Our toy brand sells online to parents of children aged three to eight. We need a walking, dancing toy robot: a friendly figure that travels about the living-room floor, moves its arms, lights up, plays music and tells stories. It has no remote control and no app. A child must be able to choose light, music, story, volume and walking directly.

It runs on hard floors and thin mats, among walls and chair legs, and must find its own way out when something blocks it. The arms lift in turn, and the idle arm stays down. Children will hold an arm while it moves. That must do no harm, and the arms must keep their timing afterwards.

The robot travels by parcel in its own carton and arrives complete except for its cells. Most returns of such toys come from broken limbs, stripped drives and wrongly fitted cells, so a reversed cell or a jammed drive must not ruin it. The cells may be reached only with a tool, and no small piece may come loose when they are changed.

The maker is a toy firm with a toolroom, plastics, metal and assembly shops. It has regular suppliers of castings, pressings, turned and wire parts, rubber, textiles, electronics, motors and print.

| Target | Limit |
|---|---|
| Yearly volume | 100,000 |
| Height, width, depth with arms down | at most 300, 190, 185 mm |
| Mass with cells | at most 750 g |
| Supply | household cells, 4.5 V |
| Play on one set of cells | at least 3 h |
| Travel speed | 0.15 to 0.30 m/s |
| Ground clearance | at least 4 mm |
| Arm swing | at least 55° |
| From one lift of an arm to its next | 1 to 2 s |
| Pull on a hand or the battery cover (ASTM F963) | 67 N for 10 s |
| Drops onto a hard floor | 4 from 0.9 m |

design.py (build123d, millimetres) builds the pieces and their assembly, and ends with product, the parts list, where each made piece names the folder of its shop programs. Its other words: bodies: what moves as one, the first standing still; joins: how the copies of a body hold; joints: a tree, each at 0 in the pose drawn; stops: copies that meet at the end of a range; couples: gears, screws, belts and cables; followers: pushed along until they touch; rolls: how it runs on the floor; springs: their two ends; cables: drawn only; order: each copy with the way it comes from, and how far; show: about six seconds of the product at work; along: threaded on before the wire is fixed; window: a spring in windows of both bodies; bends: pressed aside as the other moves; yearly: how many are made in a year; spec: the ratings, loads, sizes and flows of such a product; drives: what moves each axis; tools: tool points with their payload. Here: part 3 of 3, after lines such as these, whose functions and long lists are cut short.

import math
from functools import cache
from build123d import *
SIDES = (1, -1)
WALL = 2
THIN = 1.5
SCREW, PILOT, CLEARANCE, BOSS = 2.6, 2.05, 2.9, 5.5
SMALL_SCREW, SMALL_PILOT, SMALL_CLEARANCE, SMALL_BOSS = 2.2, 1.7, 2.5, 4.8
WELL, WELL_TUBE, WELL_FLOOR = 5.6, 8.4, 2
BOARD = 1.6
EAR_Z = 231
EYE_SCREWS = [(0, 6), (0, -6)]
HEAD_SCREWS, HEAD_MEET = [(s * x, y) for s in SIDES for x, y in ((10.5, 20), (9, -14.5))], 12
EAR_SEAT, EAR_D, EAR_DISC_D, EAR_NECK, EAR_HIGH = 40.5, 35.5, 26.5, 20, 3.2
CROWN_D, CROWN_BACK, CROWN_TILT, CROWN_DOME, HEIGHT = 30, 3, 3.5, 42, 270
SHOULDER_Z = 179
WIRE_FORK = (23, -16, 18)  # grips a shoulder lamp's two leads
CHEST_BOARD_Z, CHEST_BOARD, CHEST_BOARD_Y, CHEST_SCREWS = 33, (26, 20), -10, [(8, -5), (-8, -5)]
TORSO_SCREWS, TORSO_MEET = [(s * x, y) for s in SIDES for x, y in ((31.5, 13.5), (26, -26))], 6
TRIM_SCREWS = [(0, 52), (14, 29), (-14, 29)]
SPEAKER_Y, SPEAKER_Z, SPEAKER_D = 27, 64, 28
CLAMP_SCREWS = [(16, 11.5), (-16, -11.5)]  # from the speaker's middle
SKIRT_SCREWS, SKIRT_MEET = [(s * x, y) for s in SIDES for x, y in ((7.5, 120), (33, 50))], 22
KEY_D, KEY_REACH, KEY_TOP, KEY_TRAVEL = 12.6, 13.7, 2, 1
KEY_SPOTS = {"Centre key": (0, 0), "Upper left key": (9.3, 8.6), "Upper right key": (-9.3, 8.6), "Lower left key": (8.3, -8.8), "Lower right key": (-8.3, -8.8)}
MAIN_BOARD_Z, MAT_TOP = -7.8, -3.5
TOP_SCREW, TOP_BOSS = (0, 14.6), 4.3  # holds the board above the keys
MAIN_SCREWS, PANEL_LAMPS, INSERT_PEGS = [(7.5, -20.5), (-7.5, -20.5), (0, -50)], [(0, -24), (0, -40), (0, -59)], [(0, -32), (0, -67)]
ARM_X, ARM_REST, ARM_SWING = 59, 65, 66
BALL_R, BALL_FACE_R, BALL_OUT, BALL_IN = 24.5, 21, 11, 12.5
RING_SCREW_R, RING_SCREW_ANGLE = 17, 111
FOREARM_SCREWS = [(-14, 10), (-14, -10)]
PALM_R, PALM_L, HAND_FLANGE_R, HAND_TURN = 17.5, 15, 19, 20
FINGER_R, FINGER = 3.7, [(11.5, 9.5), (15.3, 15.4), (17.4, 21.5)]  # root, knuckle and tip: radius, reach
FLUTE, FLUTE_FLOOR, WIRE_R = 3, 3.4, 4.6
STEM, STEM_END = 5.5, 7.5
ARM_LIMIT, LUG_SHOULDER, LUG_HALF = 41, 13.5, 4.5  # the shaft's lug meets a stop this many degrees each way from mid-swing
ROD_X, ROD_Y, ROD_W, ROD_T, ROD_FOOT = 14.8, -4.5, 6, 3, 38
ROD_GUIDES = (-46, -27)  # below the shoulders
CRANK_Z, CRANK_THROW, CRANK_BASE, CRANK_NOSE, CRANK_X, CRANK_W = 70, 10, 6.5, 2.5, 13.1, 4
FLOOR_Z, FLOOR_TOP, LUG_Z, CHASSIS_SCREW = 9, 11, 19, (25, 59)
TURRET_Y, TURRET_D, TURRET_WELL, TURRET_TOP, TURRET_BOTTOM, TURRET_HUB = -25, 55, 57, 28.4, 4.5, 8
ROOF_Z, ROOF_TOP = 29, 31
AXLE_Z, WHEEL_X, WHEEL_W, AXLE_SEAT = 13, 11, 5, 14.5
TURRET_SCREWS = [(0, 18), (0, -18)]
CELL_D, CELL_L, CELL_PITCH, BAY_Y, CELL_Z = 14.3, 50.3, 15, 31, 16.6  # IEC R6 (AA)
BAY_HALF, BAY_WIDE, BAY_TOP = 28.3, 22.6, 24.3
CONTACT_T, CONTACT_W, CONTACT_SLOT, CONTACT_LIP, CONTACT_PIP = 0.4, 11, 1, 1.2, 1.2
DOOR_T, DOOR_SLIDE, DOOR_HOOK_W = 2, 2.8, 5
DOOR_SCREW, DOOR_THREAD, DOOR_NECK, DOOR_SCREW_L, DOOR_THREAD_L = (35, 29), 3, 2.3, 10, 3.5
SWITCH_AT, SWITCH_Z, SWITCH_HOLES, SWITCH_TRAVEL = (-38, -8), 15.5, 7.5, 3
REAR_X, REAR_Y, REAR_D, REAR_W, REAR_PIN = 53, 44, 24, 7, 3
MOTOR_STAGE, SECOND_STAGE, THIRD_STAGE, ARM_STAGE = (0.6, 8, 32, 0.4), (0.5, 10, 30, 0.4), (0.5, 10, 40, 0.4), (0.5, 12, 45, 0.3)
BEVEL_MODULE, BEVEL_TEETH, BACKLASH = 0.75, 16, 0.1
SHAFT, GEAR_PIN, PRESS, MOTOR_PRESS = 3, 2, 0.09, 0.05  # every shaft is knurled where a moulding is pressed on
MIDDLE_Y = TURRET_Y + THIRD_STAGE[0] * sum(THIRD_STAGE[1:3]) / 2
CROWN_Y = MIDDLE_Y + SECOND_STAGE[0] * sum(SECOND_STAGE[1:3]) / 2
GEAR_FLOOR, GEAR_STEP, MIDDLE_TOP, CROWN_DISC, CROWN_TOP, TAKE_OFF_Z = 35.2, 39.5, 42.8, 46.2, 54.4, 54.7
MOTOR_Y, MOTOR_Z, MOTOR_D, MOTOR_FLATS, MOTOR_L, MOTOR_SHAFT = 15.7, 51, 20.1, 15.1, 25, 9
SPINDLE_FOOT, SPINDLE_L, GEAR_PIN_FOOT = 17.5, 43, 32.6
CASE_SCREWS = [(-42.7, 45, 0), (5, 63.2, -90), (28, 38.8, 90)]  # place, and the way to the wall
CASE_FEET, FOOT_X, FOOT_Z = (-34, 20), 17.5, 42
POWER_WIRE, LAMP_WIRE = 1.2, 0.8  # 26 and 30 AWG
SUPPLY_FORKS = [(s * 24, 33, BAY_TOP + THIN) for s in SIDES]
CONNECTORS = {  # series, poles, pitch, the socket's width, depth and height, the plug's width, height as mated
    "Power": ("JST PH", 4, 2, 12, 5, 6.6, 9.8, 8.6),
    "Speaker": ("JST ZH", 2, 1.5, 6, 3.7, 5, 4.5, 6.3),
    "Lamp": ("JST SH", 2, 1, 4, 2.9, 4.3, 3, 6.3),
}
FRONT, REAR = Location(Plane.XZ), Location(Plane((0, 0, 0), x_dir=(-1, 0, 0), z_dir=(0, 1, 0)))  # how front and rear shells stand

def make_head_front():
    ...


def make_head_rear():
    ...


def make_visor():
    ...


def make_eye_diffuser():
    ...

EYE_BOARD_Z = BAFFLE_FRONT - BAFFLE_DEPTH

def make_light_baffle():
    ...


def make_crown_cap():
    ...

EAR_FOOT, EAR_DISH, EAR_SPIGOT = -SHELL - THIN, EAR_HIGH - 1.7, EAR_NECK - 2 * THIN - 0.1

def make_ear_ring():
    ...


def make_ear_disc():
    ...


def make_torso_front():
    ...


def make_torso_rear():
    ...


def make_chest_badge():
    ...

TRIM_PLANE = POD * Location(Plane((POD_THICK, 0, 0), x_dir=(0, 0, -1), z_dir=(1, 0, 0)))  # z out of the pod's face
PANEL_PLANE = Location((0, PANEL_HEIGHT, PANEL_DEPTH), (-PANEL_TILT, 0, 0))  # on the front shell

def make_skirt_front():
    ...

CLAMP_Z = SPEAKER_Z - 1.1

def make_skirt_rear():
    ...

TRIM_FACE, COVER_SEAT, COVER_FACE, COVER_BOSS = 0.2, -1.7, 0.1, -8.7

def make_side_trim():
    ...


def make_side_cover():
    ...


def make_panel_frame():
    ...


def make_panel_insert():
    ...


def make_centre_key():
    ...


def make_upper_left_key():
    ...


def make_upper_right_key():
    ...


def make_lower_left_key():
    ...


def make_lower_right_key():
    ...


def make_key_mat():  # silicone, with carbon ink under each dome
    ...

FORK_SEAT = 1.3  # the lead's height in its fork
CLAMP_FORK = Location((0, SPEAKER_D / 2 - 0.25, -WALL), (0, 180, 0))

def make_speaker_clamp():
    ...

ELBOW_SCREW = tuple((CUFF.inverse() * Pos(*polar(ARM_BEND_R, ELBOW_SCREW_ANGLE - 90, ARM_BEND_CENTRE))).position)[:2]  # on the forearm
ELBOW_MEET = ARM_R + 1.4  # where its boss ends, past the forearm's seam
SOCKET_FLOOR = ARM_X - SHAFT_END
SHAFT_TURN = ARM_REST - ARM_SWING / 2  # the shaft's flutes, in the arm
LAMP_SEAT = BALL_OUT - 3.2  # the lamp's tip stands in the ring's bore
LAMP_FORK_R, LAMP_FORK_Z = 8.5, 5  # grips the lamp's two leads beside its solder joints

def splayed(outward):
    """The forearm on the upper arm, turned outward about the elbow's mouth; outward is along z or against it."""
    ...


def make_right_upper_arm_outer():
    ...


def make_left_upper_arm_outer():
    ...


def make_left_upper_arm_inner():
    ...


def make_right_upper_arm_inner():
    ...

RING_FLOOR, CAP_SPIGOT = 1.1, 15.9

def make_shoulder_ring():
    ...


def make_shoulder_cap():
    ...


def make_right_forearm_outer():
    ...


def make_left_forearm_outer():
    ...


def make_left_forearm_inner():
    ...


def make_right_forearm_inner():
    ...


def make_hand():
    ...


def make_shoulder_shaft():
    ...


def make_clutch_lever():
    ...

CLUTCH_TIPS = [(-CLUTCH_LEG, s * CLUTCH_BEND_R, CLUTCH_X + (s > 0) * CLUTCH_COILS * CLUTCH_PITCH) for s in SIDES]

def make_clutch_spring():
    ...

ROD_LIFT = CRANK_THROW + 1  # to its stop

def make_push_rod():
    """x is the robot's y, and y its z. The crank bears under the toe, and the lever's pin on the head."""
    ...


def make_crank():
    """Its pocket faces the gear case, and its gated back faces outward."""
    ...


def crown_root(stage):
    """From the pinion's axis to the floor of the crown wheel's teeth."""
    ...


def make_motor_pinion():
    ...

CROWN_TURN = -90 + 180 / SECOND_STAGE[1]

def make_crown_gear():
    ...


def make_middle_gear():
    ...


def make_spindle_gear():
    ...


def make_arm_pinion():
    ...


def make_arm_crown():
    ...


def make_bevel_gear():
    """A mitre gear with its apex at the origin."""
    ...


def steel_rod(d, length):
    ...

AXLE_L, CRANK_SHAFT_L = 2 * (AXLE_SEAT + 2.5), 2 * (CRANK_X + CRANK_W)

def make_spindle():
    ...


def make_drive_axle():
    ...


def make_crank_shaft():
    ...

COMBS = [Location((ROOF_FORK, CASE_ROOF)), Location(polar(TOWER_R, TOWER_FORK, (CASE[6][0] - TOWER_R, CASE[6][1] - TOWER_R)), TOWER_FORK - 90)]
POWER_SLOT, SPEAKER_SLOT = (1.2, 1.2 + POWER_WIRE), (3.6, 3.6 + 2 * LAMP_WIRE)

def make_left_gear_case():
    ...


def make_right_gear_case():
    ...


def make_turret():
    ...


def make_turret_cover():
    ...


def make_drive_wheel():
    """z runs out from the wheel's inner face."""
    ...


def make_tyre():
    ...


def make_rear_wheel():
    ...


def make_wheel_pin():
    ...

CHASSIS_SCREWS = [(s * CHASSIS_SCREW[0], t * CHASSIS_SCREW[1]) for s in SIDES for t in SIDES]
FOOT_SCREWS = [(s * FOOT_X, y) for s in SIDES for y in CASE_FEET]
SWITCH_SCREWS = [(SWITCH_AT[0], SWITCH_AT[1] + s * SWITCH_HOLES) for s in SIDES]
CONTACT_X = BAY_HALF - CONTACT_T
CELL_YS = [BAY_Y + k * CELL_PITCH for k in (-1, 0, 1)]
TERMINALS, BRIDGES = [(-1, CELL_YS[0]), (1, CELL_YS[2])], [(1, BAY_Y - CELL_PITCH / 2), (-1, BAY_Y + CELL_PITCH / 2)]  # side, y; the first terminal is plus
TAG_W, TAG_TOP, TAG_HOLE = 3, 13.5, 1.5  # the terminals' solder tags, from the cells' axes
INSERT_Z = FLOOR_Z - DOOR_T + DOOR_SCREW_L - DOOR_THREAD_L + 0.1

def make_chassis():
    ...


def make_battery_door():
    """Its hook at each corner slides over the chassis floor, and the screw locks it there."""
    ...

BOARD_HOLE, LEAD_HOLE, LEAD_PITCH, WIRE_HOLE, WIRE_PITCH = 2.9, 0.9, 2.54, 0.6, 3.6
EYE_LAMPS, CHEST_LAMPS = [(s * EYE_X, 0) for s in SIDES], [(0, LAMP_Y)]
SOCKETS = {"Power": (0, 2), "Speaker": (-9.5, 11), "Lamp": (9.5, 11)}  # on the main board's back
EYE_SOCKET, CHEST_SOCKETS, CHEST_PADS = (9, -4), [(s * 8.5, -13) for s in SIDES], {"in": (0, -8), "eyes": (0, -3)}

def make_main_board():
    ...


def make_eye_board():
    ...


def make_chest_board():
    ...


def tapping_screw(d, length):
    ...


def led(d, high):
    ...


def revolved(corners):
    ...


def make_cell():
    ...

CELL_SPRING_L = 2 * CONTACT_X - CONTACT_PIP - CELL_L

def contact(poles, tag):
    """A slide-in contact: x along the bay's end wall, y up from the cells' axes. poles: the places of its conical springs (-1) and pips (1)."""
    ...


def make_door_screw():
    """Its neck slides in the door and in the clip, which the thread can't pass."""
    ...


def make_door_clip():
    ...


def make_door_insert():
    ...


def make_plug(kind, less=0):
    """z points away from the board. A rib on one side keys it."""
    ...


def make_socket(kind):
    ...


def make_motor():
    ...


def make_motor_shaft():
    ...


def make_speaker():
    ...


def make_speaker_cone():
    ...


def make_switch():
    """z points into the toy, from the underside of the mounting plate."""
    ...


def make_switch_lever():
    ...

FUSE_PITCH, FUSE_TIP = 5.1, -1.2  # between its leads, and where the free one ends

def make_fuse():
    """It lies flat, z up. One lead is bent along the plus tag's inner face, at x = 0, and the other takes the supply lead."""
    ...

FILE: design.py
WASHER_T = 0.8


def make_washer():
    return revolved([(1.6, 0), (4.5, 0), (4.5, WASHER_T), (1.6, WASHER_T)])


# Where things sit

FACE, NAPE = Pos(0, 0, EAR_Z) * FRONT, Pos(0, 0, EAR_Z) * REAR
CHEST, BACK = Pos(0, 0, SHOULDER_Z) * FRONT, Pos(0, 0, SHOULDER_Z) * REAR
PANEL_AT = FRONT * PANEL_PLANE
TRIMS = [FRONT * TRIM_PLANE, REAR * TRIM_PLANE]
EARS = [Location(Plane((s * EAR_SEAT, 0, EAR_Z), x_dir=(0, s, 0), z_dir=(s, 0, 0))) for s in SIDES]
FLIP = Rot(0, 180, 0)  # where the other hand of a piece lies
LEFT_ARM, RIGHT_ARM = (Pos(s * ARM_X, 0, SHOULDER_Z) * Rot(ARM_REST, 0, 0) * Location(Plane((0, 0, 0), x_dir=(0, -1, 0), z_dir=(-1, 0, 0))) for s in SIDES)
LEFT_CUFF, RIGHT_CUFF = LEFT_ARM * splayed(-1), RIGHT_ARM * splayed(1)
RINGS = [LEFT_ARM * FLIP * Location((0, 0, BALL_OUT), -RING_SCREW_ANGLE), RIGHT_ARM * Location((0, 0, BALL_OUT), RING_SCREW_ANGLE)]
HANDS = [cuff * Rot(0, 90, 0) * Rot(0, 0, -HAND_TURN) for cuff in (LEFT_CUFF, RIGHT_CUFF)]
HEAD_SCREW_AT, SPEAKER_AT = NAPE * Pos(0, 0, WELL_FLOOR - HEAD_MEET), REAR * Pos(0, SPEAKER_Y, SPEAKER_Z)
SHAFTS = [Pos(0, 0, SHOULDER_Z) * Rot(ARM_SWING / 2, 0, 0) * Location(Plane((0, 0, 0), x_dir=(0, -1, 0), z_dir=(s, 0, 0))) for s in SIDES]
TURRET, CASE_AT = Pos(0, TURRET_Y, 0), Location(Plane.YZ)
AXLE = [Location(Plane((0, TURRET_Y, AXLE_Z), x_dir=(0, 0, 1), z_dir=(s, 0, 0))) for s in SIDES]
WHEELS = [side * Pos(0, 0, WHEEL_X - WHEEL_W / 2) for side in AXLE]
REAR_WHEELS = [Location(Plane((s * REAR_X, REAR_Y, REAR_D / 2), z_dir=(s, 0, 0))) for s in SIDES]
CRANKS = [Location(Plane((0, TURRET_Y, CRANK_Z), x_dir=(0, -s, 0), z_dir=(s, 0, 0))) for s in SIDES]  # half a turn apart
MOTOR = Location(Plane((0, MOTOR_Y, MOTOR_Z), x_dir=(1, 0, 0), z_dir=(0, -1, 0)))
SWITCH = Pos(*SWITCH_AT, SWITCH_Z)
CELLS = [Location(Plane((s * CONTACT_X, y, CELL_Z), z_dir=(-s, 0, 0))) for s, y in zip((1, -1, 1), CELL_YS)]  # from the minus end's contact
FUSE_AT = Pos(-CONTACT_X, TERMINALS[0][1] - 1, BAY_TOP + THIN + 1)  # clear of the bay's roof, for it gets hot when it trips
DOWN = Rot(180, 0, 0)
MAIN_PLUGS = {kind: PANEL_AT * Pos(*at, MAIN_BOARD_Z - BOARD) * DOWN for kind, at in SOCKETS.items()}
LAMP_PLUGS = [MAIN_PLUGS["Lamp"], FACE * Pos(*EYE_SOCKET, EYE_BOARD_Z - BOARD) * DOWN, *(CHEST * Pos(*at, CHEST_BOARD_Z - BOARD) * DOWN for at in CHEST_SOCKETS)]


def on_end_wall(side, y):
    return Location(Plane((side * CONTACT_X, y, CELL_Z), x_dir=(0, side, 0), z_dir=(side, 0, 0)))


SCREWS = {  # 2.6 x 8
    "head": [HEAD_SCREW_AT * Pos(*at) for at in HEAD_SCREWS],
    "torso": [BACK * Pos(*at, WELL_FLOOR - TORSO_MEET) for at in TORSO_SCREWS],
    "skirt": [REAR * Pos(*at, WELL_FLOOR - SKIRT_MEET) for at in SKIRT_SCREWS],
    "chest board": [CHEST * Pos(*at, CHEST_BOARD_Z - BOARD) * DOWN for at in CHEST_SCREWS],
    "main board": [PANEL_AT * Pos(*at, MAIN_BOARD_Z - BOARD) * DOWN for at in MAIN_SCREWS],
    "speaker": [REAR * Pos(x, SPEAKER_Y + y, CLAMP_Z - WALL) * DOWN for x, y in CLAMP_SCREWS],
    "left cover": [TRIMS[0] * Pos(*at, COVER_BOSS - THIN) * DOWN for at in TRIM_SCREWS],
    "right cover": [TRIMS[1] * Pos(*at, COVER_BOSS - THIN) * DOWN for at in TRIM_SCREWS],
    "left shaft": [LEFT_ARM * Pos(0, 0, SOCKET_FLOOR - WALL) * DOWN],
    "right shaft": [RIGHT_ARM * FLIP * Pos(0, 0, SOCKET_FLOOR - WALL) * DOWN],
    "left clutch": [SHAFTS[0] * Pos(0, 0, STEM_END - WASHER_T) * DOWN],
    "right clutch": [SHAFTS[1] * Pos(0, 0, STEM_END - WASHER_T) * DOWN],
    "left forearm": [LEFT_CUFF * Pos(*at, WELL_FLOOR) for at in FOREARM_SCREWS] + [LEFT_CUFF * Pos(*ELBOW_SCREW, ELBOW_MEET + WELL_FLOOR)],
    "right forearm": [RIGHT_CUFF * Pos(*at, -WELL_FLOOR) * DOWN for at in FOREARM_SCREWS] + [RIGHT_CUFF * Pos(*ELBOW_SCREW, -ELBOW_MEET - WELL_FLOOR) * DOWN],
    "gear case": [CASE_AT * Pos(y, z, WALL) for y, z, _ in CASE_SCREWS],
    "case feet": [Pos(*at, FOOT_Z + WALL) for at in FOOT_SCREWS],
    "turret": [TURRET * Pos(*at, AXLE_Z - WELL_FLOOR) * DOWN for at in TURRET_SCREWS],
    "front lugs": [Pos(x, y, FLOOR_Z) * DOWN for x, y in CHASSIS_SCREWS if y < 0],
    "rear lugs": [Pos(x, y, FLOOR_Z) * DOWN for x, y in CHASSIS_SCREWS if y > 0],
}


def screws(*uses):
    every = [use for use, places in SCREWS.items() for _ in places]
    return [f"Screw-{k + 1}" for k, use in enumerate(every) if use in uses]


def copies(name, *numbers):
    return [f"{name}-{k}" for k in numbers]


def spot(place, x=0, y=0, z=0):
    return [round(v, 2) for v in (place * Pos(x, y, z)).position]


def way(place, x=0, y=0, z=1):
    return [round(v, 5) for v in (place * Pos(x, y, z)).position - place.position]


if __name__ == "__main__":
    ear_ring, ear_disc, side_trim, side_cover = make_ear_ring(), make_ear_disc(), make_side_trim(), make_side_cover()
    shoulder_ring, shoulder_cap, hand = make_shoulder_ring(), make_shoulder_cap(), make_hand()
    shoulder_shaft, clutch_lever, clutch_spring, washer = make_shoulder_shaft(), make_clutch_lever(), make_clutch_spring(), make_washer()
    push_rod, crank, bevel_gear = make_push_rod(), make_crank(), make_bevel_gear()
    drive_wheel, tyre, rear_wheel, wheel_pin = make_drive_wheel(), make_tyre(), make_rear_wheel(), make_wheel_pin()
    bridge_contact, cell = contact([(s * CELL_PITCH / 2, s) for s in SIDES], False), make_cell()
    lamp_socket, lamp_plug = make_socket("Lamp"), make_plug("Lamp")
    large_led, small_led = led(5, 8.6), led(3, 5.2)
    screw, long_screw, ring_screw, short_screw = tapping_screw(SCREW, 8), tapping_screw(SCREW, 16), tapping_screw(SMALL_SCREW, 9.5), tapping_screw(SMALL_SCREW, 6.5)
    assembly = Compound(children=[
        FRONT * make_skirt_front(),  # Skirt front-1
        REAR * make_skirt_rear(),  # Skirt rear-1
        *[place * side_trim for place in TRIMS],  # Side trim
        *[place * side_cover for place in TRIMS],  # Side cover
        PANEL_AT * make_panel_frame(),  # Panel frame-1
        PANEL_AT * make_panel_insert(),  # Panel insert-1
        PANEL_AT * make_centre_key(),  # Centre key-1
        PANEL_AT * make_upper_left_key(),  # Upper left key-1
        PANEL_AT * make_upper_right_key(),  # Upper right key-1
        PANEL_AT * make_lower_left_key(),  # Lower left key-1
        PANEL_AT * make_lower_right_key(),  # Lower right key-1
        PANEL_AT * Pos(0, 0, MAIN_BOARD_Z) * make_key_mat(),  # Key mat-1
        PANEL_AT * Pos(0, 0, MAIN_BOARD_Z - BOARD) * make_main_board(),  # Main board-1
        *[PANEL_AT * Pos(*at, MAIN_BOARD_Z) * small_led for at in PANEL_LAMPS],  # Small LED
        MAIN_PLUGS["Power"] * make_socket("Power"),  # Power socket-1
        MAIN_PLUGS["Power"] * make_plug("Power"),  # Power plug-1
        MAIN_PLUGS["Speaker"] * make_socket("Speaker"),  # Speaker socket-1
        MAIN_PLUGS["Speaker"] * make_plug("Speaker"),  # Speaker plug-1
        *[place * lamp_socket for place in LAMP_PLUGS],  # Lamp socket
        *[place * lamp_plug for place in LAMP_PLUGS],  # Lamp plug
        SPEAKER_AT * make_speaker(),  # Speaker-1
        SPEAKER_AT * make_speaker_cone(),  # Speaker cone-1
        REAR * Pos(0, SPEAKER_Y, CLAMP_Z) * make_speaker_clamp(),  # Speaker clamp-1
        CHEST * make_torso_front(),  # Torso front-1
        BACK * make_torso_rear(),  # Torso rear-1
        CHEST * make_chest_badge(),  # Chest badge-1
        CHEST * Pos(0, 0, CHEST_BOARD_Z - BOARD) * make_chest_board(),  # Chest board-1
        *[CHEST * Pos(*at, CHEST_BOARD_Z) * large_led for at in CHEST_LAMPS],  # Large LED
        FACE * make_head_front(),  # Head front-1
        NAPE * make_head_rear(),  # Head rear-1
        FACE * make_visor(),  # Visor-1
        FACE * make_eye_diffuser(),  # Eye diffuser-1
        FACE * make_light_baffle(),  # Light baffle-1
        FACE * Pos(0, 0, EYE_BOARD_Z - BOARD) * make_eye_board(),  # Eye board-1
        *[FACE * Pos(*at, EYE_BOARD_Z) * large_led for at in EYE_LAMPS],  # Large LED
        *[FACE * Pos(*at, EYE_BOARD_Z - BOARD) * DOWN * long_screw for at in EYE_SCREWS],  # Long screw
        Pos(0, 0, EAR_Z) * make_crown_cap(),  # Crown cap-1
        *[place * ear_ring for place in EARS],  # Ear ring
        *[place * Pos(0, 0, EAR_DISH) * ear_disc for place in EARS],  # Ear disc
        LEFT_ARM * make_left_upper_arm_inner(),  # Left upper arm inner-1
        LEFT_ARM * FLIP * make_left_upper_arm_outer(),  # Left upper arm outer-1
        LEFT_CUFF * make_left_forearm_inner(),  # Left forearm inner-1
        LEFT_CUFF * FLIP * make_left_forearm_outer(),  # Left forearm outer-1
        RIGHT_ARM * FLIP * make_right_upper_arm_inner(),  # Right upper arm inner-1
        RIGHT_ARM * make_right_upper_arm_outer(),  # Right upper arm outer-1
        RIGHT_CUFF * FLIP * make_right_forearm_inner(),  # Right forearm inner-1
        RIGHT_CUFF * make_right_forearm_outer(),  # Right forearm outer-1
        *[place * hand for place in HANDS],  # Hand
        *[place * shoulder_ring for place in RINGS],  # Shoulder ring
        *[place * Pos(0, 0, RING_FLOOR) * shoulder_cap for place in RINGS],  # Shoulder cap
        *[place * Pos(s * RING_SCREW_R, 0, RING_FLOOR) * ring_screw for place in RINGS for s in SIDES],  # Ring screw
        *[place * Pos(0, 0, LAMP_SEAT - 1 - BALL_OUT) * small_led for place in RINGS],  # Small LED
        *[place * shoulder_shaft for place in SHAFTS],  # Shoulder shaft
        *[place * clutch_lever for place in SHAFTS],  # Clutch lever
        *[place * clutch_spring for place in SHAFTS],  # Clutch spring
        *[place * Pos(0, 0, STEM_END - WASHER_T) * washer for place in SHAFTS],  # Washer
        *[Pos(s * ROD_X, 0, 0) * CASE_AT * push_rod for s in SIDES],  # Push rod
        make_chassis(),  # Chassis-1
        make_battery_door(),  # Battery door-1
        Pos(*DOOR_SCREW, FLOOR_Z - DOOR_T) * DOWN * make_door_screw(),  # Door screw-1
        Pos(*DOOR_SCREW, FLOOR_Z) * make_door_clip(),  # Door clip-1
        Pos(*DOOR_SCREW, INSERT_Z) * DOWN * make_door_insert(),  # Door insert-1
        on_end_wall(*TERMINALS[0]) * contact([(0, 1)], True),  # Plus contact-1
        FUSE_AT * make_fuse(),  # Fuse-1
        on_end_wall(*TERMINALS[1]) * contact([(0, -1)], True),  # Minus contact-1
        *[on_end_wall(side, y) * Rot(0, 0, 0 if side > 0 else 180) * bridge_contact for side, y in BRIDGES],  # Bridge contact
        *[place * Pos(0, 0, CELL_SPRING_L) * cell for place in CELLS],  # Cell
        SWITCH * make_switch(),  # Switch-1
        SWITCH * Pos(0, -SWITCH_TRAVEL / 2, 0) * make_switch_lever(),  # Switch lever-1
        *[Pos(*at, SWITCH_Z + 0.4) * short_screw for at in SWITCH_SCREWS],  # Short screw
        PANEL_AT * Pos(*TOP_SCREW, MAIN_BOARD_Z - BOARD) * DOWN * short_screw,  # Short screw-3
        *[place * rear_wheel for place in REAR_WHEELS],  # Rear wheel
        *[place * Pos(0, 0, REAR_W / 2 + 0.2) * wheel_pin for place in REAR_WHEELS],  # Wheel pin
        CASE_AT * make_left_gear_case(),  # Left gear case-1
        CASE_AT * FLIP * make_right_gear_case(),  # Right gear case-1
        MOTOR * make_motor(),  # Motor-1
        MOTOR * make_motor_shaft(),  # Motor shaft-1
        MOTOR * Location((0, 0, MOTOR_SHAFT - 4.5), -90) * make_motor_pinion(),  # Motor pinion-1
        Location((0, CROWN_Y), CROWN_TURN) * make_crown_gear(),  # Crown gear-1
        Location((0, MIDDLE_Y), -90) * make_middle_gear(),  # Middle gear-1
        Pos(0, CROWN_Y, GEAR_PIN_FOOT) * steel_rod(GEAR_PIN, 24),  # Crown pin-1
        Pos(0, MIDDLE_Y, GEAR_PIN_FOOT) * steel_rod(GEAR_PIN, 12),  # Middle pin-1
        TURRET * Pos(0, 0, SPINDLE_FOOT) * make_spindle(),  # Spindle-1
        TURRET * Rot(0, 0, 90 + 180 / THIRD_STAGE[2]) * make_spindle_gear(),  # Spindle gear-1
        TURRET * Pos(0, 0, TAKE_OFF_Z) * make_arm_pinion(),  # Arm pinion-1
        Location(Plane((crown_root(ARM_STAGE), TURRET_Y, CRANK_Z), x_dir=(0, 0, -1), z_dir=(-1, 0, 0))) * make_arm_crown(),  # Arm crown-1
        CRANKS[0] * Pos(0, 0, -CRANK_SHAFT_L / 2) * make_crank_shaft(),  # Crank shaft-1
        *[place * Pos(0, 0, CRANK_X + CRANK_W) * DOWN * crank for place in CRANKS],  # Crank

        TURRET * make_turret(),  # Turret-1
        TURRET * make_turret_cover(),  # Turret cover-1
        TURRET * Pos(0, 0, AXLE_Z) * bevel_gear,  # Bevel gear-1
        AXLE[0] * Rot(0, 0, 180 / BEVEL_TEETH) * bevel_gear,  # Bevel gear-2
        AXLE[0] * Pos(0, 0, -AXLE_L / 2) * make_drive_axle(),  # Drive axle-1
        *[place * drive_wheel for place in WHEELS],  # Drive wheel
        *[place * tyre for place in WHEELS],  # Tyre
        *[place * screw for places in SCREWS.values() for place in places],  # Screw
    ])

WHITE, BLACK, SMOKED, NATURAL = "#f6f6f8 plastic", "black plastic", "#1b1c26 plastic", "#ece8da plastic"
MADE = {
    ("ABS", WHITE): ["Skirt front", "Skirt rear", "Side cover", "Panel insert", *KEY_SPOTS, "Speaker clamp", "Torso front", "Torso rear", "Head front", "Head rear", "Ear disc", "Shoulder cap",
                     *(f"{side} {limb} {half}" for side in ("Left", "Right") for limb in ("upper arm", "forearm") for half in ("inner", "outer")), "Chassis", "Battery door"],
    ("ABS", SMOKED): ["Side trim", "Chest badge"],
    ("ABS", BLACK): ["Crown cap", "Light baffle"],
    ("PA6", BLACK): ["Turret", "Turret cover", "Left gear case", "Right gear case"],
    ("PC", SMOKED): ["Visor", "Hand", "Panel frame", "Ear ring", "Shoulder ring"],  # dyed, and translucent: frame and rings are light guides, dark until their lamps are lit
    ("PS", "#3cb8f5 plastic"): ["Eye diffuser"],
    ("PP", WHITE): ["Drive wheel", "Rear wheel"],
    ("TPE", "black rubber"): ["Tyre"],
    ("silicone", "light grey rubber"): ["Key mat"],
    ("acetal (POM)", NATURAL): ["Shoulder shaft", "Push rod", "Crown gear", "Spindle gear", "Arm crown", "Bevel gear"],
    ("PA6", NATURAL): ["Clutch lever", "Crank", "Motor pinion", "Middle gear", "Arm pinion"],
    ("cold-heading steel C10C", "zinc steel"): ["Spindle", "Drive axle", "Crank shaft", "Wheel pin"],
    ("spring steel", "steel"): ["Clutch spring"],
    ("FR4", "green"): ["Main board", "Eye board", "Chest board"],
}
MOTOR_NAME, SPEAKER_NAME, SWITCH_NAME = "small brushed DC motor 130, 6 V, 12500 rpm, knurled shaft", "small loudspeaker 28 x 5, 8 ohm, 0.5 W", "miniature slide switch, SPDT, 3 mm travel, 1 A"
BOUGHT = {
    "Screw": {"bought": "TAPPING 2.6x8"},
    "Long screw": {"bought": "TAPPING 2.6x16"},
    "Ring screw": {"bought": "TAPPING 2.2x9.5", "finish": "blackened steel"},
    "Short screw": {"bought": "TAPPING 2.2x6.5"},
    "Washer": {"bought": "large washer ISO 7093 M3, 3.2 x 9 x 0.8", "material": "steel", "finish": "zinc steel", "grams": 0.35},
    "Crown pin": {"bought": "ISO2338 2x24"},
    "Middle pin": {"bought": "ISO2338 2x12"},
    "Door screw": {"bought": "captive pan head screw M3x10, neck 2.3", "material": "steel", "finish": "zinc steel", "grams": 0.8,
                   "threads": [{"male": True, "d": DOOR_THREAD, "pitch": 0.5, "from": [0, 0, DOOR_THREAD_L - DOOR_SCREW_L], "to": [0, 0, -DOOR_SCREW_L]}]},
    "Door clip": {"bought": "DIN6799 2.3"},
    "Door insert": {"bought": "INSERT M3x4"},
    "Cell": {"bought": "CELL AA"},
    **{f"{name} contact": {"bought": f"slide-in AA battery contact, {kind}", "material": "spring steel", "finish": "nickel", "grams": grams, "flexible": True}
       for name, kind, grams in (("Plus", "pip and solder tag", 0.5), ("Minus", "crimped conical spring and solder tag", 0.6), ("Bridge", "double, pip and crimped conical spring", 1.1))},
    **{f"{kind} {half}": {"bought": f"connector {half} {series}, {poles} poles, pitch {pitch}", "material": "PA6", "finish": NATURAL, "grams": round(0.05 * poles * pitch, 2)}
       for kind, (series, poles, pitch, *_) in CONNECTORS.items() for half in ("socket", "plug")},
    "Large LED": {"bought": "LED 5", "finish": "#7fd0ff plastic"},
    "Small LED": {"bought": "LED 3", "finish": "#7fd0ff plastic"},
    "Motor": {"bought": MOTOR_NAME, "material": "steel", "finish": "zinc steel", "grams": 16.6},
    "Motor shaft": {"bought": MOTOR_NAME, "material": "steel", "finish": "steel", "grams": 0.27},
    "Speaker": {"bought": SPEAKER_NAME, "material": "zinc steel", "finish": "zinc steel", "grams": 5.3},
    "Speaker cone": {"bought": SPEAKER_NAME, "material": "polyester film", "finish": "black", "grams": 0.16, "flexible": True},
    "Switch": {"bought": SWITCH_NAME, "material": "zinc steel", "finish": "zinc steel", "grams": 1},
    "Switch lever": {"bought": SWITCH_NAME, "material": "pom", "finish": BLACK, "grams": 0.15},
    "Fuse": {"bought": "resettable fuse 0.75 A, 16 V, radial leads, pitch 5.1", "material": "PE", "finish": "#e0a030 plastic", "grams": 0.4},
}
X, Y, Z, BACK_X, BACK_Y, BACK_Z = [1, 0, 0], [0, 1, 0], [0, 0, 1], [-1, 0, 0], [0, -1, 0], [0, 0, -1]
PANEL_OUT, PANEL_IN = way(PANEL_AT), way(PANEL_AT, z=-1)
ARMS = [("left", 1, 1, LEFT_CUFF), ("right", 2, -1, RIGHT_CUFF)]  # name, copy, side, cuff


def ratio(stage):
    return stage[2] / stage[1]


def put(what, start=None, travel=30):
    return {"put": [what] if isinstance(what, str) else what, **({"from": start, "travel": travel} if start else {})}


def group(name, *steps):
    return {"group": name, "steps": list(steps)}


def arm_body(name, k):
    shells = [f"{name.title()} {limb} {half}-1" for limb in ("upper arm", "forearm") for half in ("inner", "outer")]
    return [*shells, *(f"{piece}-{k}" for piece in ("Hand", "Shoulder ring", "Shoulder cap", "Shoulder shaft", "Clutch spring", "Washer")),
            f"Small LED-{k + 3}", *copies("Ring screw", 2 * k - 1, 2 * k), *screws(f"{name} shaft", f"{name} clutch", f"{name} forearm")]


def arm_steps(name, k, side, cuff):
    out, inside, title = [side, 0, 0], [-side, 0, 0], name.title()
    return [group(f"{name} clutch", put(f"Clutch lever-{k}"), put(f"Clutch spring-{k}", out)),
            group(f"{name} shoulder lamp", put(f"{title} upper arm outer-1"), put(f"Small LED-{k + 3}", inside)),
            group(f"{name} upper arm", put(f"{title} upper arm inner-1"), put(f"Shoulder shaft-{k}", inside), put(screws(f"{name} shaft"), out), put(f"@{name} shoulder lamp", out, 40),
                  put(f"Shoulder ring-{k}", out), put(copies("Ring screw", 2 * k - 1, 2 * k), out), put(f"Shoulder cap-{k}", out),
                  put(f"@{name} clutch", inside), put(f"Washer-{k}", inside), put(screws(f"{name} clutch"), inside)),
            group(f"{name} arm", put(f"{title} forearm outer-1"), put(f"Hand-{k}", way(cuff, z=side), 50), put(f"@{name} upper arm", way(cuff, z=side), 50),
                  put(f"{title} forearm inner-1", way(cuff, z=side), 25), put(screws(f"{name} forearm"), way(cuff, z=side)))]


def wire(colour, d, *points, body="frame"):
    """A lead through points (x, y, z), or (body, point) where it rides on an arm."""
    stops = [p if isinstance(p[0], str) else (body, p) for p in points]
    ways = [(Vector(*c[1]) - Vector(*b[1])).normalized() + (Vector(*b[1]) - Vector(*a[1])).normalized() if a is not b and b is not c else Vector(*c[1]) - Vector(*a[1]) for a, b, c in zip([stops[0], *stops], stops, [*stops[1:], stops[-1]])]
    return {"d": d, "finish": f"{colour} rubber", "through": [[on, [round(v, 2) for v in p], [round(v, 3) for v in w.normalized()]] for (on, p), w in zip(stops, ways)]}


def plug(place, kind, pole):
    """Where a lead comes to a plug; pole counts pitches from its middle."""
    _, _, pitch, *_, mated = CONNECTORS[kind]
    return [spot(place, pole * pitch, 0, mated + back) for back in (4, 0)]


def pad(place, z, at, side):
    """Where a lead comes to a solder pad on the back of a lamp board."""
    return [spot(place, at[0] + side * WIRE_PITCH / 2, at[1], z - BOARD - back) for back in (5, 0)]


def tag(side, y):
    """The hole in a battery terminal's tag."""
    return spot(on_end_wall(side, y), 0, TAG_TOP - 2, CONTACT_T / 2)


def through_fork(place, way, aside=0):
    return [spot(place, aside, way * run, FORK_SEAT) for run in (-4, -1.5, 1.5, 4)]


def through_comb(k, out, x):
    """Forward through a comb on the gear case, that far out from the case."""
    return [spot(CASE_AT * COMBS[k], run, out, x) for run in (3.5, 1.2, -1.2, -3.5)]


def power_run(side, outer):
    """A supply or motor lead, from behind the gear case to the power plug."""
    x, out = side * (1.7 + outer * POWER_WIRE), sum(POWER_SLOT) / 2
    return [*through_comb(0, out, x), (x, 18, 65.5), (x, 2, 71), *through_comb(1, out, x), (x, -19, 89.5), (x, -24, 92), *plug(MAIN_PLUGS["Power"], "Power", side * (0.5 + outer))]


def speaker_wire(side):
    x, out = 1.5, sum(SPEAKER_SLOT) / 2 + side * LAMP_WIRE / 2
    loop = [(x + side * 0.5, y, z) for y, z in ((55, 53), (50, 66), (44.5, 84), (39, 96), (33, 97), (32, 90), (39, 78), (44, 69))]
    return wire("yellow", LAMP_WIRE, spot(SPEAKER_AT, -side * 1.3, 9, -3.9), *through_fork(REAR * Pos(0, SPEAKER_Y, CLAMP_Z) * CLAMP_FORK, 1, side * LAMP_WIRE / 2)[1:], *loop,
                *through_comb(0, out, x), (side * 0.6 - 1, 18, 71), (side * 0.6 - 7, -8, 91), (side * 0.7 - 9, -20, 99), *plug(MAIN_PLUGS["Speaker"], "Speaker", side / 2))


def shoulder_wire(name, side, pole, shaft, socket):
    flute = [(f"{name} arm", spot(shaft, 0.45 * pole, side * (WIRE_R + out), x)) for x, out in ((37, 2.5), (41, 0), (47, 0), (57, 0))]
    drum = (LEFT_ARM if side > 0 else RIGHT_ARM) * Rot(0, 0, SHAFT_TURN - 90) * Pos(LAMP_FORK_R, 0.4 * pole)
    grip = [(f"{name} arm", spot(drum, run, 0, -side * (LAMP_FORK_Z - drop))) for run, drop in ((-1, 5.6), (2.5, 5.5), (4.7, 2.8), (2.5, 0.1), (1, 0), (-1, 0), (-3.5, 1.5), (-5.5, 4.2))]
    lamp = RINGS[side < 0] * Pos(pole * LEAD_PITCH / 2, 0, LAMP_SEAT - BALL_OUT - 5)
    fork = [spot(CHEST, side * (WIRE_FORK[0] + run), WIRE_FORK[1] + 0.4 * pole, WIRE_FORK[2]) for run in (-6, -2.5, 2.5, 6)]
    return wire("blue" if pole > 0 else "white", LAMP_WIRE, *plug(socket, "Lamp", pole / 2)[::-1], *fork, (side * 34, -10, 163 + pole * 0.6), (side * 35, pole * 0.6, 166.5), *flute, *grip, (f"{name} arm", spot(lamp)))


POLES = list(zip(SIDES, ("red", "black")))
PALM = spot(LEFT_CUFF, PALM_L)

product = {
    "name": "Walking, dancing toy robot",
    "yearly": 100000,
    "pieces": {**{name: {"folder": name.lower().replace(" ", "_"), "material": material, "finish": finish} for (material, finish), names in MADE.items() for name in names}, **BOUGHT},
    "bodies": {
        "frame": ["Chassis-1"],
        "motor": ["Motor shaft-1", "Motor pinion-1"],
        "crown gear": ["Crown gear-1"],
        "middle gear": ["Middle gear-1"],
        "spindle": ["Spindle-1", "Spindle gear-1", "Arm pinion-1", "Bevel gear-1"],
        "crank": ["Crank shaft-1", "Arm crown-1", "Crank-1", "Crank-2"],
        "turret": ["Turret-1", "Turret cover-1", *screws("turret")],
        "axle": ["Drive axle-1", "Bevel gear-2", "Drive wheel-1", "Drive wheel-2", "Tyre-1", "Tyre-2"],
        **{f"{name} rear wheel": [f"Rear wheel-{k}"] for name, k, *_ in ARMS},
        **{f"{name} rod": [f"Push rod-{k}"] for name, k, *_ in ARMS},
        **{f"{name} arm": arm_body(name, k) for name, k, *_ in ARMS},
        **{f"{name} lever": [f"Clutch lever-{k}"] for name, k, *_ in ARMS},
        **{name.lower(): [f"{name}-1"] for name in KEY_SPOTS},
        "switch lever": ["Switch lever-1"],
    },
    "joins": [
        ["Visor-1", "Head front-1", "snap"],
        ["Chest badge-1", "Torso front-1", "glue"],
        ["Panel frame-1", "Skirt front-1", "glue"],
        ["Panel insert-1", "Panel frame-1", "glue"],
        *([f"Ear disc-{k}", f"Ear ring-{k}", "glue"] for k in (1, 2)),
        *([f"Shoulder cap-{k}", f"Shoulder ring-{k}", "glue"] for k in (1, 2)),
        *([f"Small LED-{k + 3}", f"{name.title()} upper arm outer-1", "glue"] for name, k, *_ in ARMS),
        *([f"Small LED-{k}", "Main board-1", "solder"] for k in (1, 2, 3)),
        ["Large LED-1", "Chest board-1", "solder"],
        *([f"Large LED-{k}", "Eye board-1", "solder"] for k in (2, 3)),
        ["Motor pinion-1", "Motor shaft-1", "press"],
        *([gear, "Spindle-1", "press"] for gear in ("Spindle gear-1", "Arm pinion-1", "Bevel gear-1")),
        *([piece, "Crank shaft-1", "press"] for piece in ("Arm crown-1", "Crank-1", "Crank-2")),
        *([piece, "Drive axle-1", "press"] for piece in ("Bevel gear-2", "Drive wheel-1", "Drive wheel-2")),
        *([f"Tyre-{k}", f"Drive wheel-{k}", "press"] for k in (1, 2)),
        *([f"Wheel pin-{k}", "Chassis-1", "press"] for k in (1, 2)),
        *([piece, "Chassis-1", "press"] for piece in ("Plus contact-1", "Minus contact-1", "Bridge contact-1", "Bridge contact-2", "Door insert-1")),
        ["Door clip-1", "Door screw-1", "snap"],
        ["Fuse-1", "Plus contact-1", "solder"],
        *([f"{kind} socket-1", "Main board-1", "solder"] for kind in SOCKETS),
        *([f"Lamp socket-{k}", board, "solder"] for k, board in enumerate(("Eye board-1", "Chest board-1", "Chest board-1"), 2)),
        *([f"{kind} plug-{k}", f"{kind} socket-{k}", "press"] for kind in CONNECTORS for k in range(1, len(LAMP_PLUGS) + 1 if kind == "Lamp" else 2)),
    ],
    "joints": [
        {"name": "arm crank", "type": "hinge", "on": "frame", "moves": "crank", "at": [0, TURRET_Y, CRANK_Z], "axis": BACK_X},
        {"name": "spindle", "type": "hinge", "on": "frame", "moves": "spindle", "at": [0, TURRET_Y, GEAR_STEP], "axis": BACK_Z},
        {"name": "middle gear", "type": "hinge", "on": "frame", "moves": "middle gear", "at": [0, MIDDLE_Y, GEAR_STEP], "axis": Z},
        {"name": "crown gear", "type": "hinge", "on": "frame", "moves": "crown gear", "at": [0, CROWN_Y, CROWN_DISC], "axis": BACK_Z},
        {"name": "motor", "type": "hinge", "on": "frame", "moves": "motor", "at": [0, MOTOR_Y, MOTOR_Z], "axis": BACK_Y},
        {"name": "turret", "type": "hinge", "on": "frame", "moves": "turret", "at": [0, TURRET_Y, ROOF_Z], "axis": BACK_Z},
        {"name": "drive axle", "type": "hinge", "on": "turret", "moves": "axle", "at": [0, TURRET_Y, AXLE_Z], "axis": X},
        *({"name": f"{name} rear wheel", "type": "hinge", "on": "frame", "moves": f"{name} rear wheel", "at": [side * REAR_X, REAR_Y, REAR_D / 2], "axis": X} for name, _, side, _ in ARMS),
        *({"name": f"{name} rod", "type": "slide", "on": "frame", "moves": f"{name} rod", "at": [side * ROD_X, ROD_Y, SHOULDER_Z + ROD_GUIDES[0]], "axis": Z, "range": [0, ROD_LIFT]} for name, _, side, _ in ARMS),
        # The crank drives an arm through the first 66 degrees. A hand can also press it 8 degrees below its rest, against the clutch
        *({"name": f"{name} shoulder", "type": "hinge", "on": "frame", "moves": f"{name} arm", "at": [side * 45, 0, SHOULDER_Z], "axis": BACK_X, "range": [0, ARM_SWING / 2 + ARM_LIMIT]} for name, _, side, _ in ARMS),
        # While an arm is held, its lever goes on alone against the clutch spring.
        *({"name": f"{name} clutch", "type": "hinge", "on": f"{name} arm", "moves": f"{name} lever", "at": [side * ROD_X, 0, SHOULDER_Z], "axis": BACK_X, "range": [0, ARM_SWING / 2 + ARM_LIMIT]} for name, _, side, _ in ARMS),
        *({"name": name.lower(), "type": "slide", "on": "frame", "moves": name.lower(), "at": spot(PANEL_AT, *at), "axis": PANEL_IN, "range": [0, KEY_TRAVEL]} for name, at in KEY_SPOTS.items()),
        {"name": "power switch", "type": "slide", "on": "frame", "moves": "switch lever", "at": spot(SWITCH), "axis": Y, "range": [0, SWITCH_TRAVEL]},
    ],
    "stops": [{"joint": f"{name} shoulder", "at": ARM_SWING / 2 + ARM_LIMIT, "between": [f"Shoulder shaft-{k}", "Torso rear-1"]} for name, k, *_ in ARMS],
    # The motor makes 7800 rpm under load. 8:32, 10:30 and 10:40 give 48:1 at spindle and wheels (162 rpm, 0.22 m/s); 12:45 more gives 180:1 at the cranks (43 rpm).
    "couples": [
        {"follows": "spindle", "drive": "arm crank", "ratio": ratio(ARM_STAGE), "between": ["Arm pinion-1", "Arm crown-1"]},
        {"follows": "middle gear", "drive": "spindle", "ratio": ratio(THIRD_STAGE), "between": ["Middle gear-1", "Spindle gear-1"]},
        {"follows": "crown gear", "drive": "middle gear", "ratio": ratio(SECOND_STAGE), "between": ["Crown gear-1", "Middle gear-1"]},
        {"follows": "motor", "drive": "crown gear", "ratio": ratio(MOTOR_STAGE), "between": ["Motor pinion-1", "Crown gear-1"]},
        # The bevel pair is a differential: the axle turns by the spindle's turn less the turret's, so that the spindle swivels the turret when the wheels are blocked. The couple holds for a turret at rest
        {"follows": "drive axle", "drive": "spindle", "ratio": 1, "between": ["Bevel gear-2", "Bevel gear-1"]},
    ],
    # Each crank lifts its rod for half a turn; the arm's weight brings it back onto the crank's base circle.
    "followers": [
        *({"joint": f"{name} rod", "between": [f"Push rod-{k}", f"Crank-{k}"], "toward": -1} for name, k, *_ in ARMS),
        *({"joint": f"{name} shoulder", "between": [f"Clutch lever-{k}", f"Push rod-{k}"], "toward": -1} for name, k, *_ in ARMS),
    ],
    "springs": [{"copy": f"Clutch spring-{k}", "from": [f"{name} arm", spot(shaft, *CLUTCH_TIPS[side > 0])], "to": [f"{name} lever", spot(shaft, *CLUTCH_TIPS[side < 0])], "window": True} for (name, k, side, _), shaft in zip(ARMS, SHAFTS)],
    "bends": [["Key mat-1", f"{name}-1"] for name in KEY_SPOTS],  # the mat's domes are the keys' springs
    "drives": [{"joint": "arm crank", "by": ["Motor-1", "Motor shaft-1"], "rated": 0.08, "peak": 0.26, "speed": 260}],  # the one motor drives the wheels too, and its torque is shared with them
    "rolls": {"along": BACK_Y, "wheels": [["drive axle", "Tyre-1", "Tyre-2"], ["left rear wheel", "Rear wheel-1"], ["right rear wheel", "Rear wheel-2"]], "driven_by": "drive axle"},
    "tools": [{"on": f"Hand-{k}", "at": spot(cuff, FINGER[2][1] + FINGER_R), "payload_kg": 0} for _, k, _, cuff in ARMS],
    # One rail: three AA cells, 4.5 V, 1 A at most. Plus runs from its tag through the 0.75 A resettable fuse and the slide switch, which stops everything, to the main board's reverse-cell MOSFET.
    # Motor: 0.25 A running, 0.75 A stalled, by a MOSFET with a flyback diode. The controller reads a 0.1 ohm shunt under it, and stops the motor after 2 s over 0.4 A until a key is pressed.
    # Speaker: 8 ohm, by a second MOSFET and 10 ohm. Keys: the mat's carbon spots on the board's fingers.
    # Lamps: 115 mA in all, by a third; the chest board has one pair of leads to the main board and one to the eye board, and a socket for each shoulder lamp.
    # Supply and motor share one plug, and lie in combs along the gear case. Only the speaker's lead has slack, behind the case: it lets the rear shell stand 85 off while it is plugged.
    "cables": [
        wire("red", POWER_WIRE, spot(FUSE_AT, FUSE_TIP, -FUSE_PITCH, 1.5), (-33, 8, 30), (SWITCH_AT[0], -3, 31), spot(SWITCH, 0, 0, 8.4)),
        wire("red", POWER_WIRE, spot(SWITCH, 0, -3, 8.4), (-37, -10, 31), (-34, -2, 36), (-25, 14, 35), *through_fork(Pos(*SUPPLY_FORKS[1]), 1), (-22, 44, 33), (-15, 48, 50), (-6, 46, 61), *power_run(-1, True)),
        wire("black", POWER_WIRE, tag(*TERMINALS[1]), (24.5, 43, 28), *through_fork(Pos(*SUPPLY_FORKS[0]), -1), (24, 26, 33), (22, 32, 46), (15, 45, 57), (6, 46, 61), *power_run(1, True)),
        *(wire(colour, POWER_WIRE, spot(MOTOR, s * 6.6, 0, -MOTOR_L - 3), (s * 6, 47.5, MOTOR_Z + 2), (s * 3, 47.5, 58), (s * 1.7, 43.5, 62), *power_run(s, False)) for s, colour in POLES),
        *(speaker_wire(s) for s in SIDES),
        *(wire(colour, LAMP_WIRE, *plug(LAMP_PLUGS[0], "Lamp", s / 2)[::-1], (s * 0.6 + 6, -22, 103), (s * 0.6 + 1, -15, 110), (s * 0.7, -13, 118), (s * 0.7, -10, 136), (s, -13, 156), (s * 1.2, -21, 168), *pad(CHEST, CHEST_BOARD_Z, CHEST_PADS["in"], s)) for s, colour in POLES),
        *(wire(colour, LAMP_WIRE, *pad(CHEST, CHEST_BOARD_Z, CHEST_PADS["eyes"], s)[::-1], (s, -17, 184), (s, -5, 198), (s * 0.6, 0, 215), (s * 0.6 + 3, 3, 223), (s * 0.6 + 7, 2, 226.5), *plug(LAMP_PLUGS[1], "Lamp", s / 2)) for s, colour in POLES),
        *(shoulder_wire(name, side, pole, shaft, socket) for (name, _, side, _), shaft, socket in zip(ARMS, SHAFTS, LAMP_PLUGS[2:]) for pole in SIDES),
    ],
    # Leads are soldered on the bench and threaded as their pieces go in. Gears, cranks, the rods' heads and the shoulders' bearings are greased
    "order": [
        group("spindle", put("Spindle-1"), put("Spindle gear-1", Z), put("Arm pinion-1", Z)),
        group("middle gear", put("Middle pin-1"), put("Middle gear-1", Z)),
        group("crown gear", put("Crown pin-1"), put("Crown gear-1", Z)),
        group("motor", put(["Motor-1", "Motor shaft-1"]), put("Motor pinion-1", BACK_Y)),
        group("crank shaft", put("Crank shaft-1"), put("Arm crown-1", X)),
        group("gear train", put("@spindle"), put("@middle gear", Z), put("@crown gear", Z), put("@motor", Z)),
        group("gearbox", put("Right gear case-1"), put("@gear train", X), put("@crank shaft", X, 45), put("Left gear case-1", X), put(screws("gear case"), X)),
        group("left wheel", put("Drive wheel-1"), put("Tyre-1", X)),
        group("right wheel", put("Drive wheel-2"), put("Tyre-2", BACK_X)),
        group("axle", put("Drive axle-1"), put("Bevel gear-2", X), put("@left wheel", X), put("@right wheel", BACK_X)),
        group("running gear", put("Chassis-1"), put("Door insert-1", BACK_Z), put(["Plus contact-1", "Minus contact-1", *copies("Bridge contact", 1, 2)], BACK_Z), put("Fuse-1", Z),
              put(["Switch-1", "Switch lever-1"], Z), put(copies("Short screw", 1, 2), Z), put("Rear wheel-1", X), put("Wheel pin-1", X), put("Rear wheel-2", BACK_X), put("Wheel pin-2", BACK_X),
              put("@gearbox", Z, 40), put(screws("case feet"), Z, 50), put("Crank-1", X), put("Crank-2", BACK_X),
              # The bevel gear is pressed flush with the spindle's foot, while an anvil finger in the case's front window backs the spindle's top.
              put("Turret-1", BACK_Z), put("Bevel gear-1", BACK_Z), put("@axle", BACK_Z), put("Turret cover-1", BACK_Z), put(screws("turret"), BACK_Z)),
        *(step for arm in ARMS for step in arm_steps(*arm)),
        group("chest lamp", put("Chest board-1"), put("Large LED-1", BACK_Y), put(copies("Lamp socket", 3, 4), Y)),
        group("torso", put("Torso front-1"), put("Chest badge-1", BACK_Y), put("@chest lamp", Y, 60), put(screws("chest board"), Y, 60), put(copies("Push rod", 1, 2), Y, 50),
              put("@left arm", Y, 120), put("@right arm", Y, 120), put(copies("Lamp plug", 3, 4), Y, 60), put("Torso rear-1", Y, 60), put(screws("torso"), Y, 50)),
        group("eye lamps", put("Eye board-1"), put(copies("Large LED", 2, 3), BACK_Y), put("Lamp socket-2", Y)),
        *(group(f"{name} ear", put(f"Ear ring-{k}"), put(f"Ear disc-{k}", [side, 0, 0])) for name, k, side, _ in ARMS),
        group("face", put("Head front-1"), put("Visor-1", BACK_Y), put("Eye diffuser-1", Y, 50), put("Light baffle-1", Y, 50), put("@eye lamps", Y, 50), put(copies("Long screw", 1, 2), Y, 50),
              put("@left ear", Y), put("@right ear", Y), put("Crown cap-1", Y)),
        *(group(f"{name} cover", put(f"Side trim-{k}"), put(f"Side cover-{k}", way(TRIMS[k - 1])), put(screws(f"{name} cover"), way(TRIMS[k - 1], z=-1))) for name, k, *_ in ARMS),
        group("main board", put("Main board-1"), put(copies("Small LED", 1, 2, 3), PANEL_OUT), put([f"{kind} socket-1" for kind in SOCKETS], PANEL_IN)),
        group("back", put("Skirt rear-1"), put(["Speaker-1", "Speaker cone-1"], BACK_Y, 90), put("Speaker clamp-1", BACK_Y, 90), put(screws("speaker"), BACK_Y, 90)),
        group("panel", put("Panel frame-1"), put("Panel insert-1", PANEL_OUT)),
        group("door", put("Battery door-1"), put("Door screw-1", BACK_Z), put("Door clip-1", BACK_X)),
        put("Skirt front-1"),
        put("@panel", PANEL_OUT),
        put([f"{name}-1" for name in KEY_SPOTS], PANEL_IN, 70),
        put("Key mat-1", PANEL_IN, 70),
        put("@main board", PANEL_IN, 70),
        put([*screws("main board"), "Short screw-3"], PANEL_IN, 70),
        put("@left cover", Y, 60),
        put("@right cover", Y, 60),
        {"put": ["@torso"], "path": [[0, 13.5, 0], [0, 0, 35], [0, 20, 0], [0, 0, 85]]},
        # The back is still open, so the rods' feet and all three sockets are in sight and in reach.
        put("@running gear", BACK_Z, 90),
        put(screws("front lugs"), BACK_Z),
        put([f"{kind} plug-1" for kind in SOCKETS], PANEL_IN, 90),
        put("@back", Y, 110),
        put(screws("skirt"), Y, 90),
        put(screws("rear lugs"), BACK_Z),
        put("@face", BACK_Y, 60),
        put("Lamp plug-2", Y, 40),
        put("Head rear-1", Y, 60),
        put(screws("head"), Y, 50),
        put(copies("Cell", 1, 2, 3), BACK_Z),
        {"put": ["@door"], "path": [[DOOR_SLIDE, 0, 0], [0, 0, -20]]},  # with its screw backed out as far as the clip lets it
    ],
    "show": [
        {"move": {"centre key": KEY_TRAVEL}, "seconds": 0.3},
        {"light": True, "move": {"centre key": 0}, "seconds": 0.3},
        {"move": {"arm crank": 360}, "seconds": 2.2, "steady": True},
        {"move": {"turret": 360}, "seconds": 1.2},  # at a wall; the spindle turns it, and the arms go on meanwhile
        {"move": {"arm crank": 720}, "seconds": 2.2, "steady": True},
    ],
    "spec": {"size": [170, None, HEIGHT], "grams": 675, "volts": 4.5,
             "loads": [{"on": "Battery door-1", "newtons": 67, "way": BACK_Z}, {"on": "Hand-1", "newtons": 67, "at": PALM, "way": [0, PALM[1], round(PALM[2] - SHOULDER_Z, 2)]}]},  # the 10 s pull test of ASTM F963; the arm swings into line with it
}
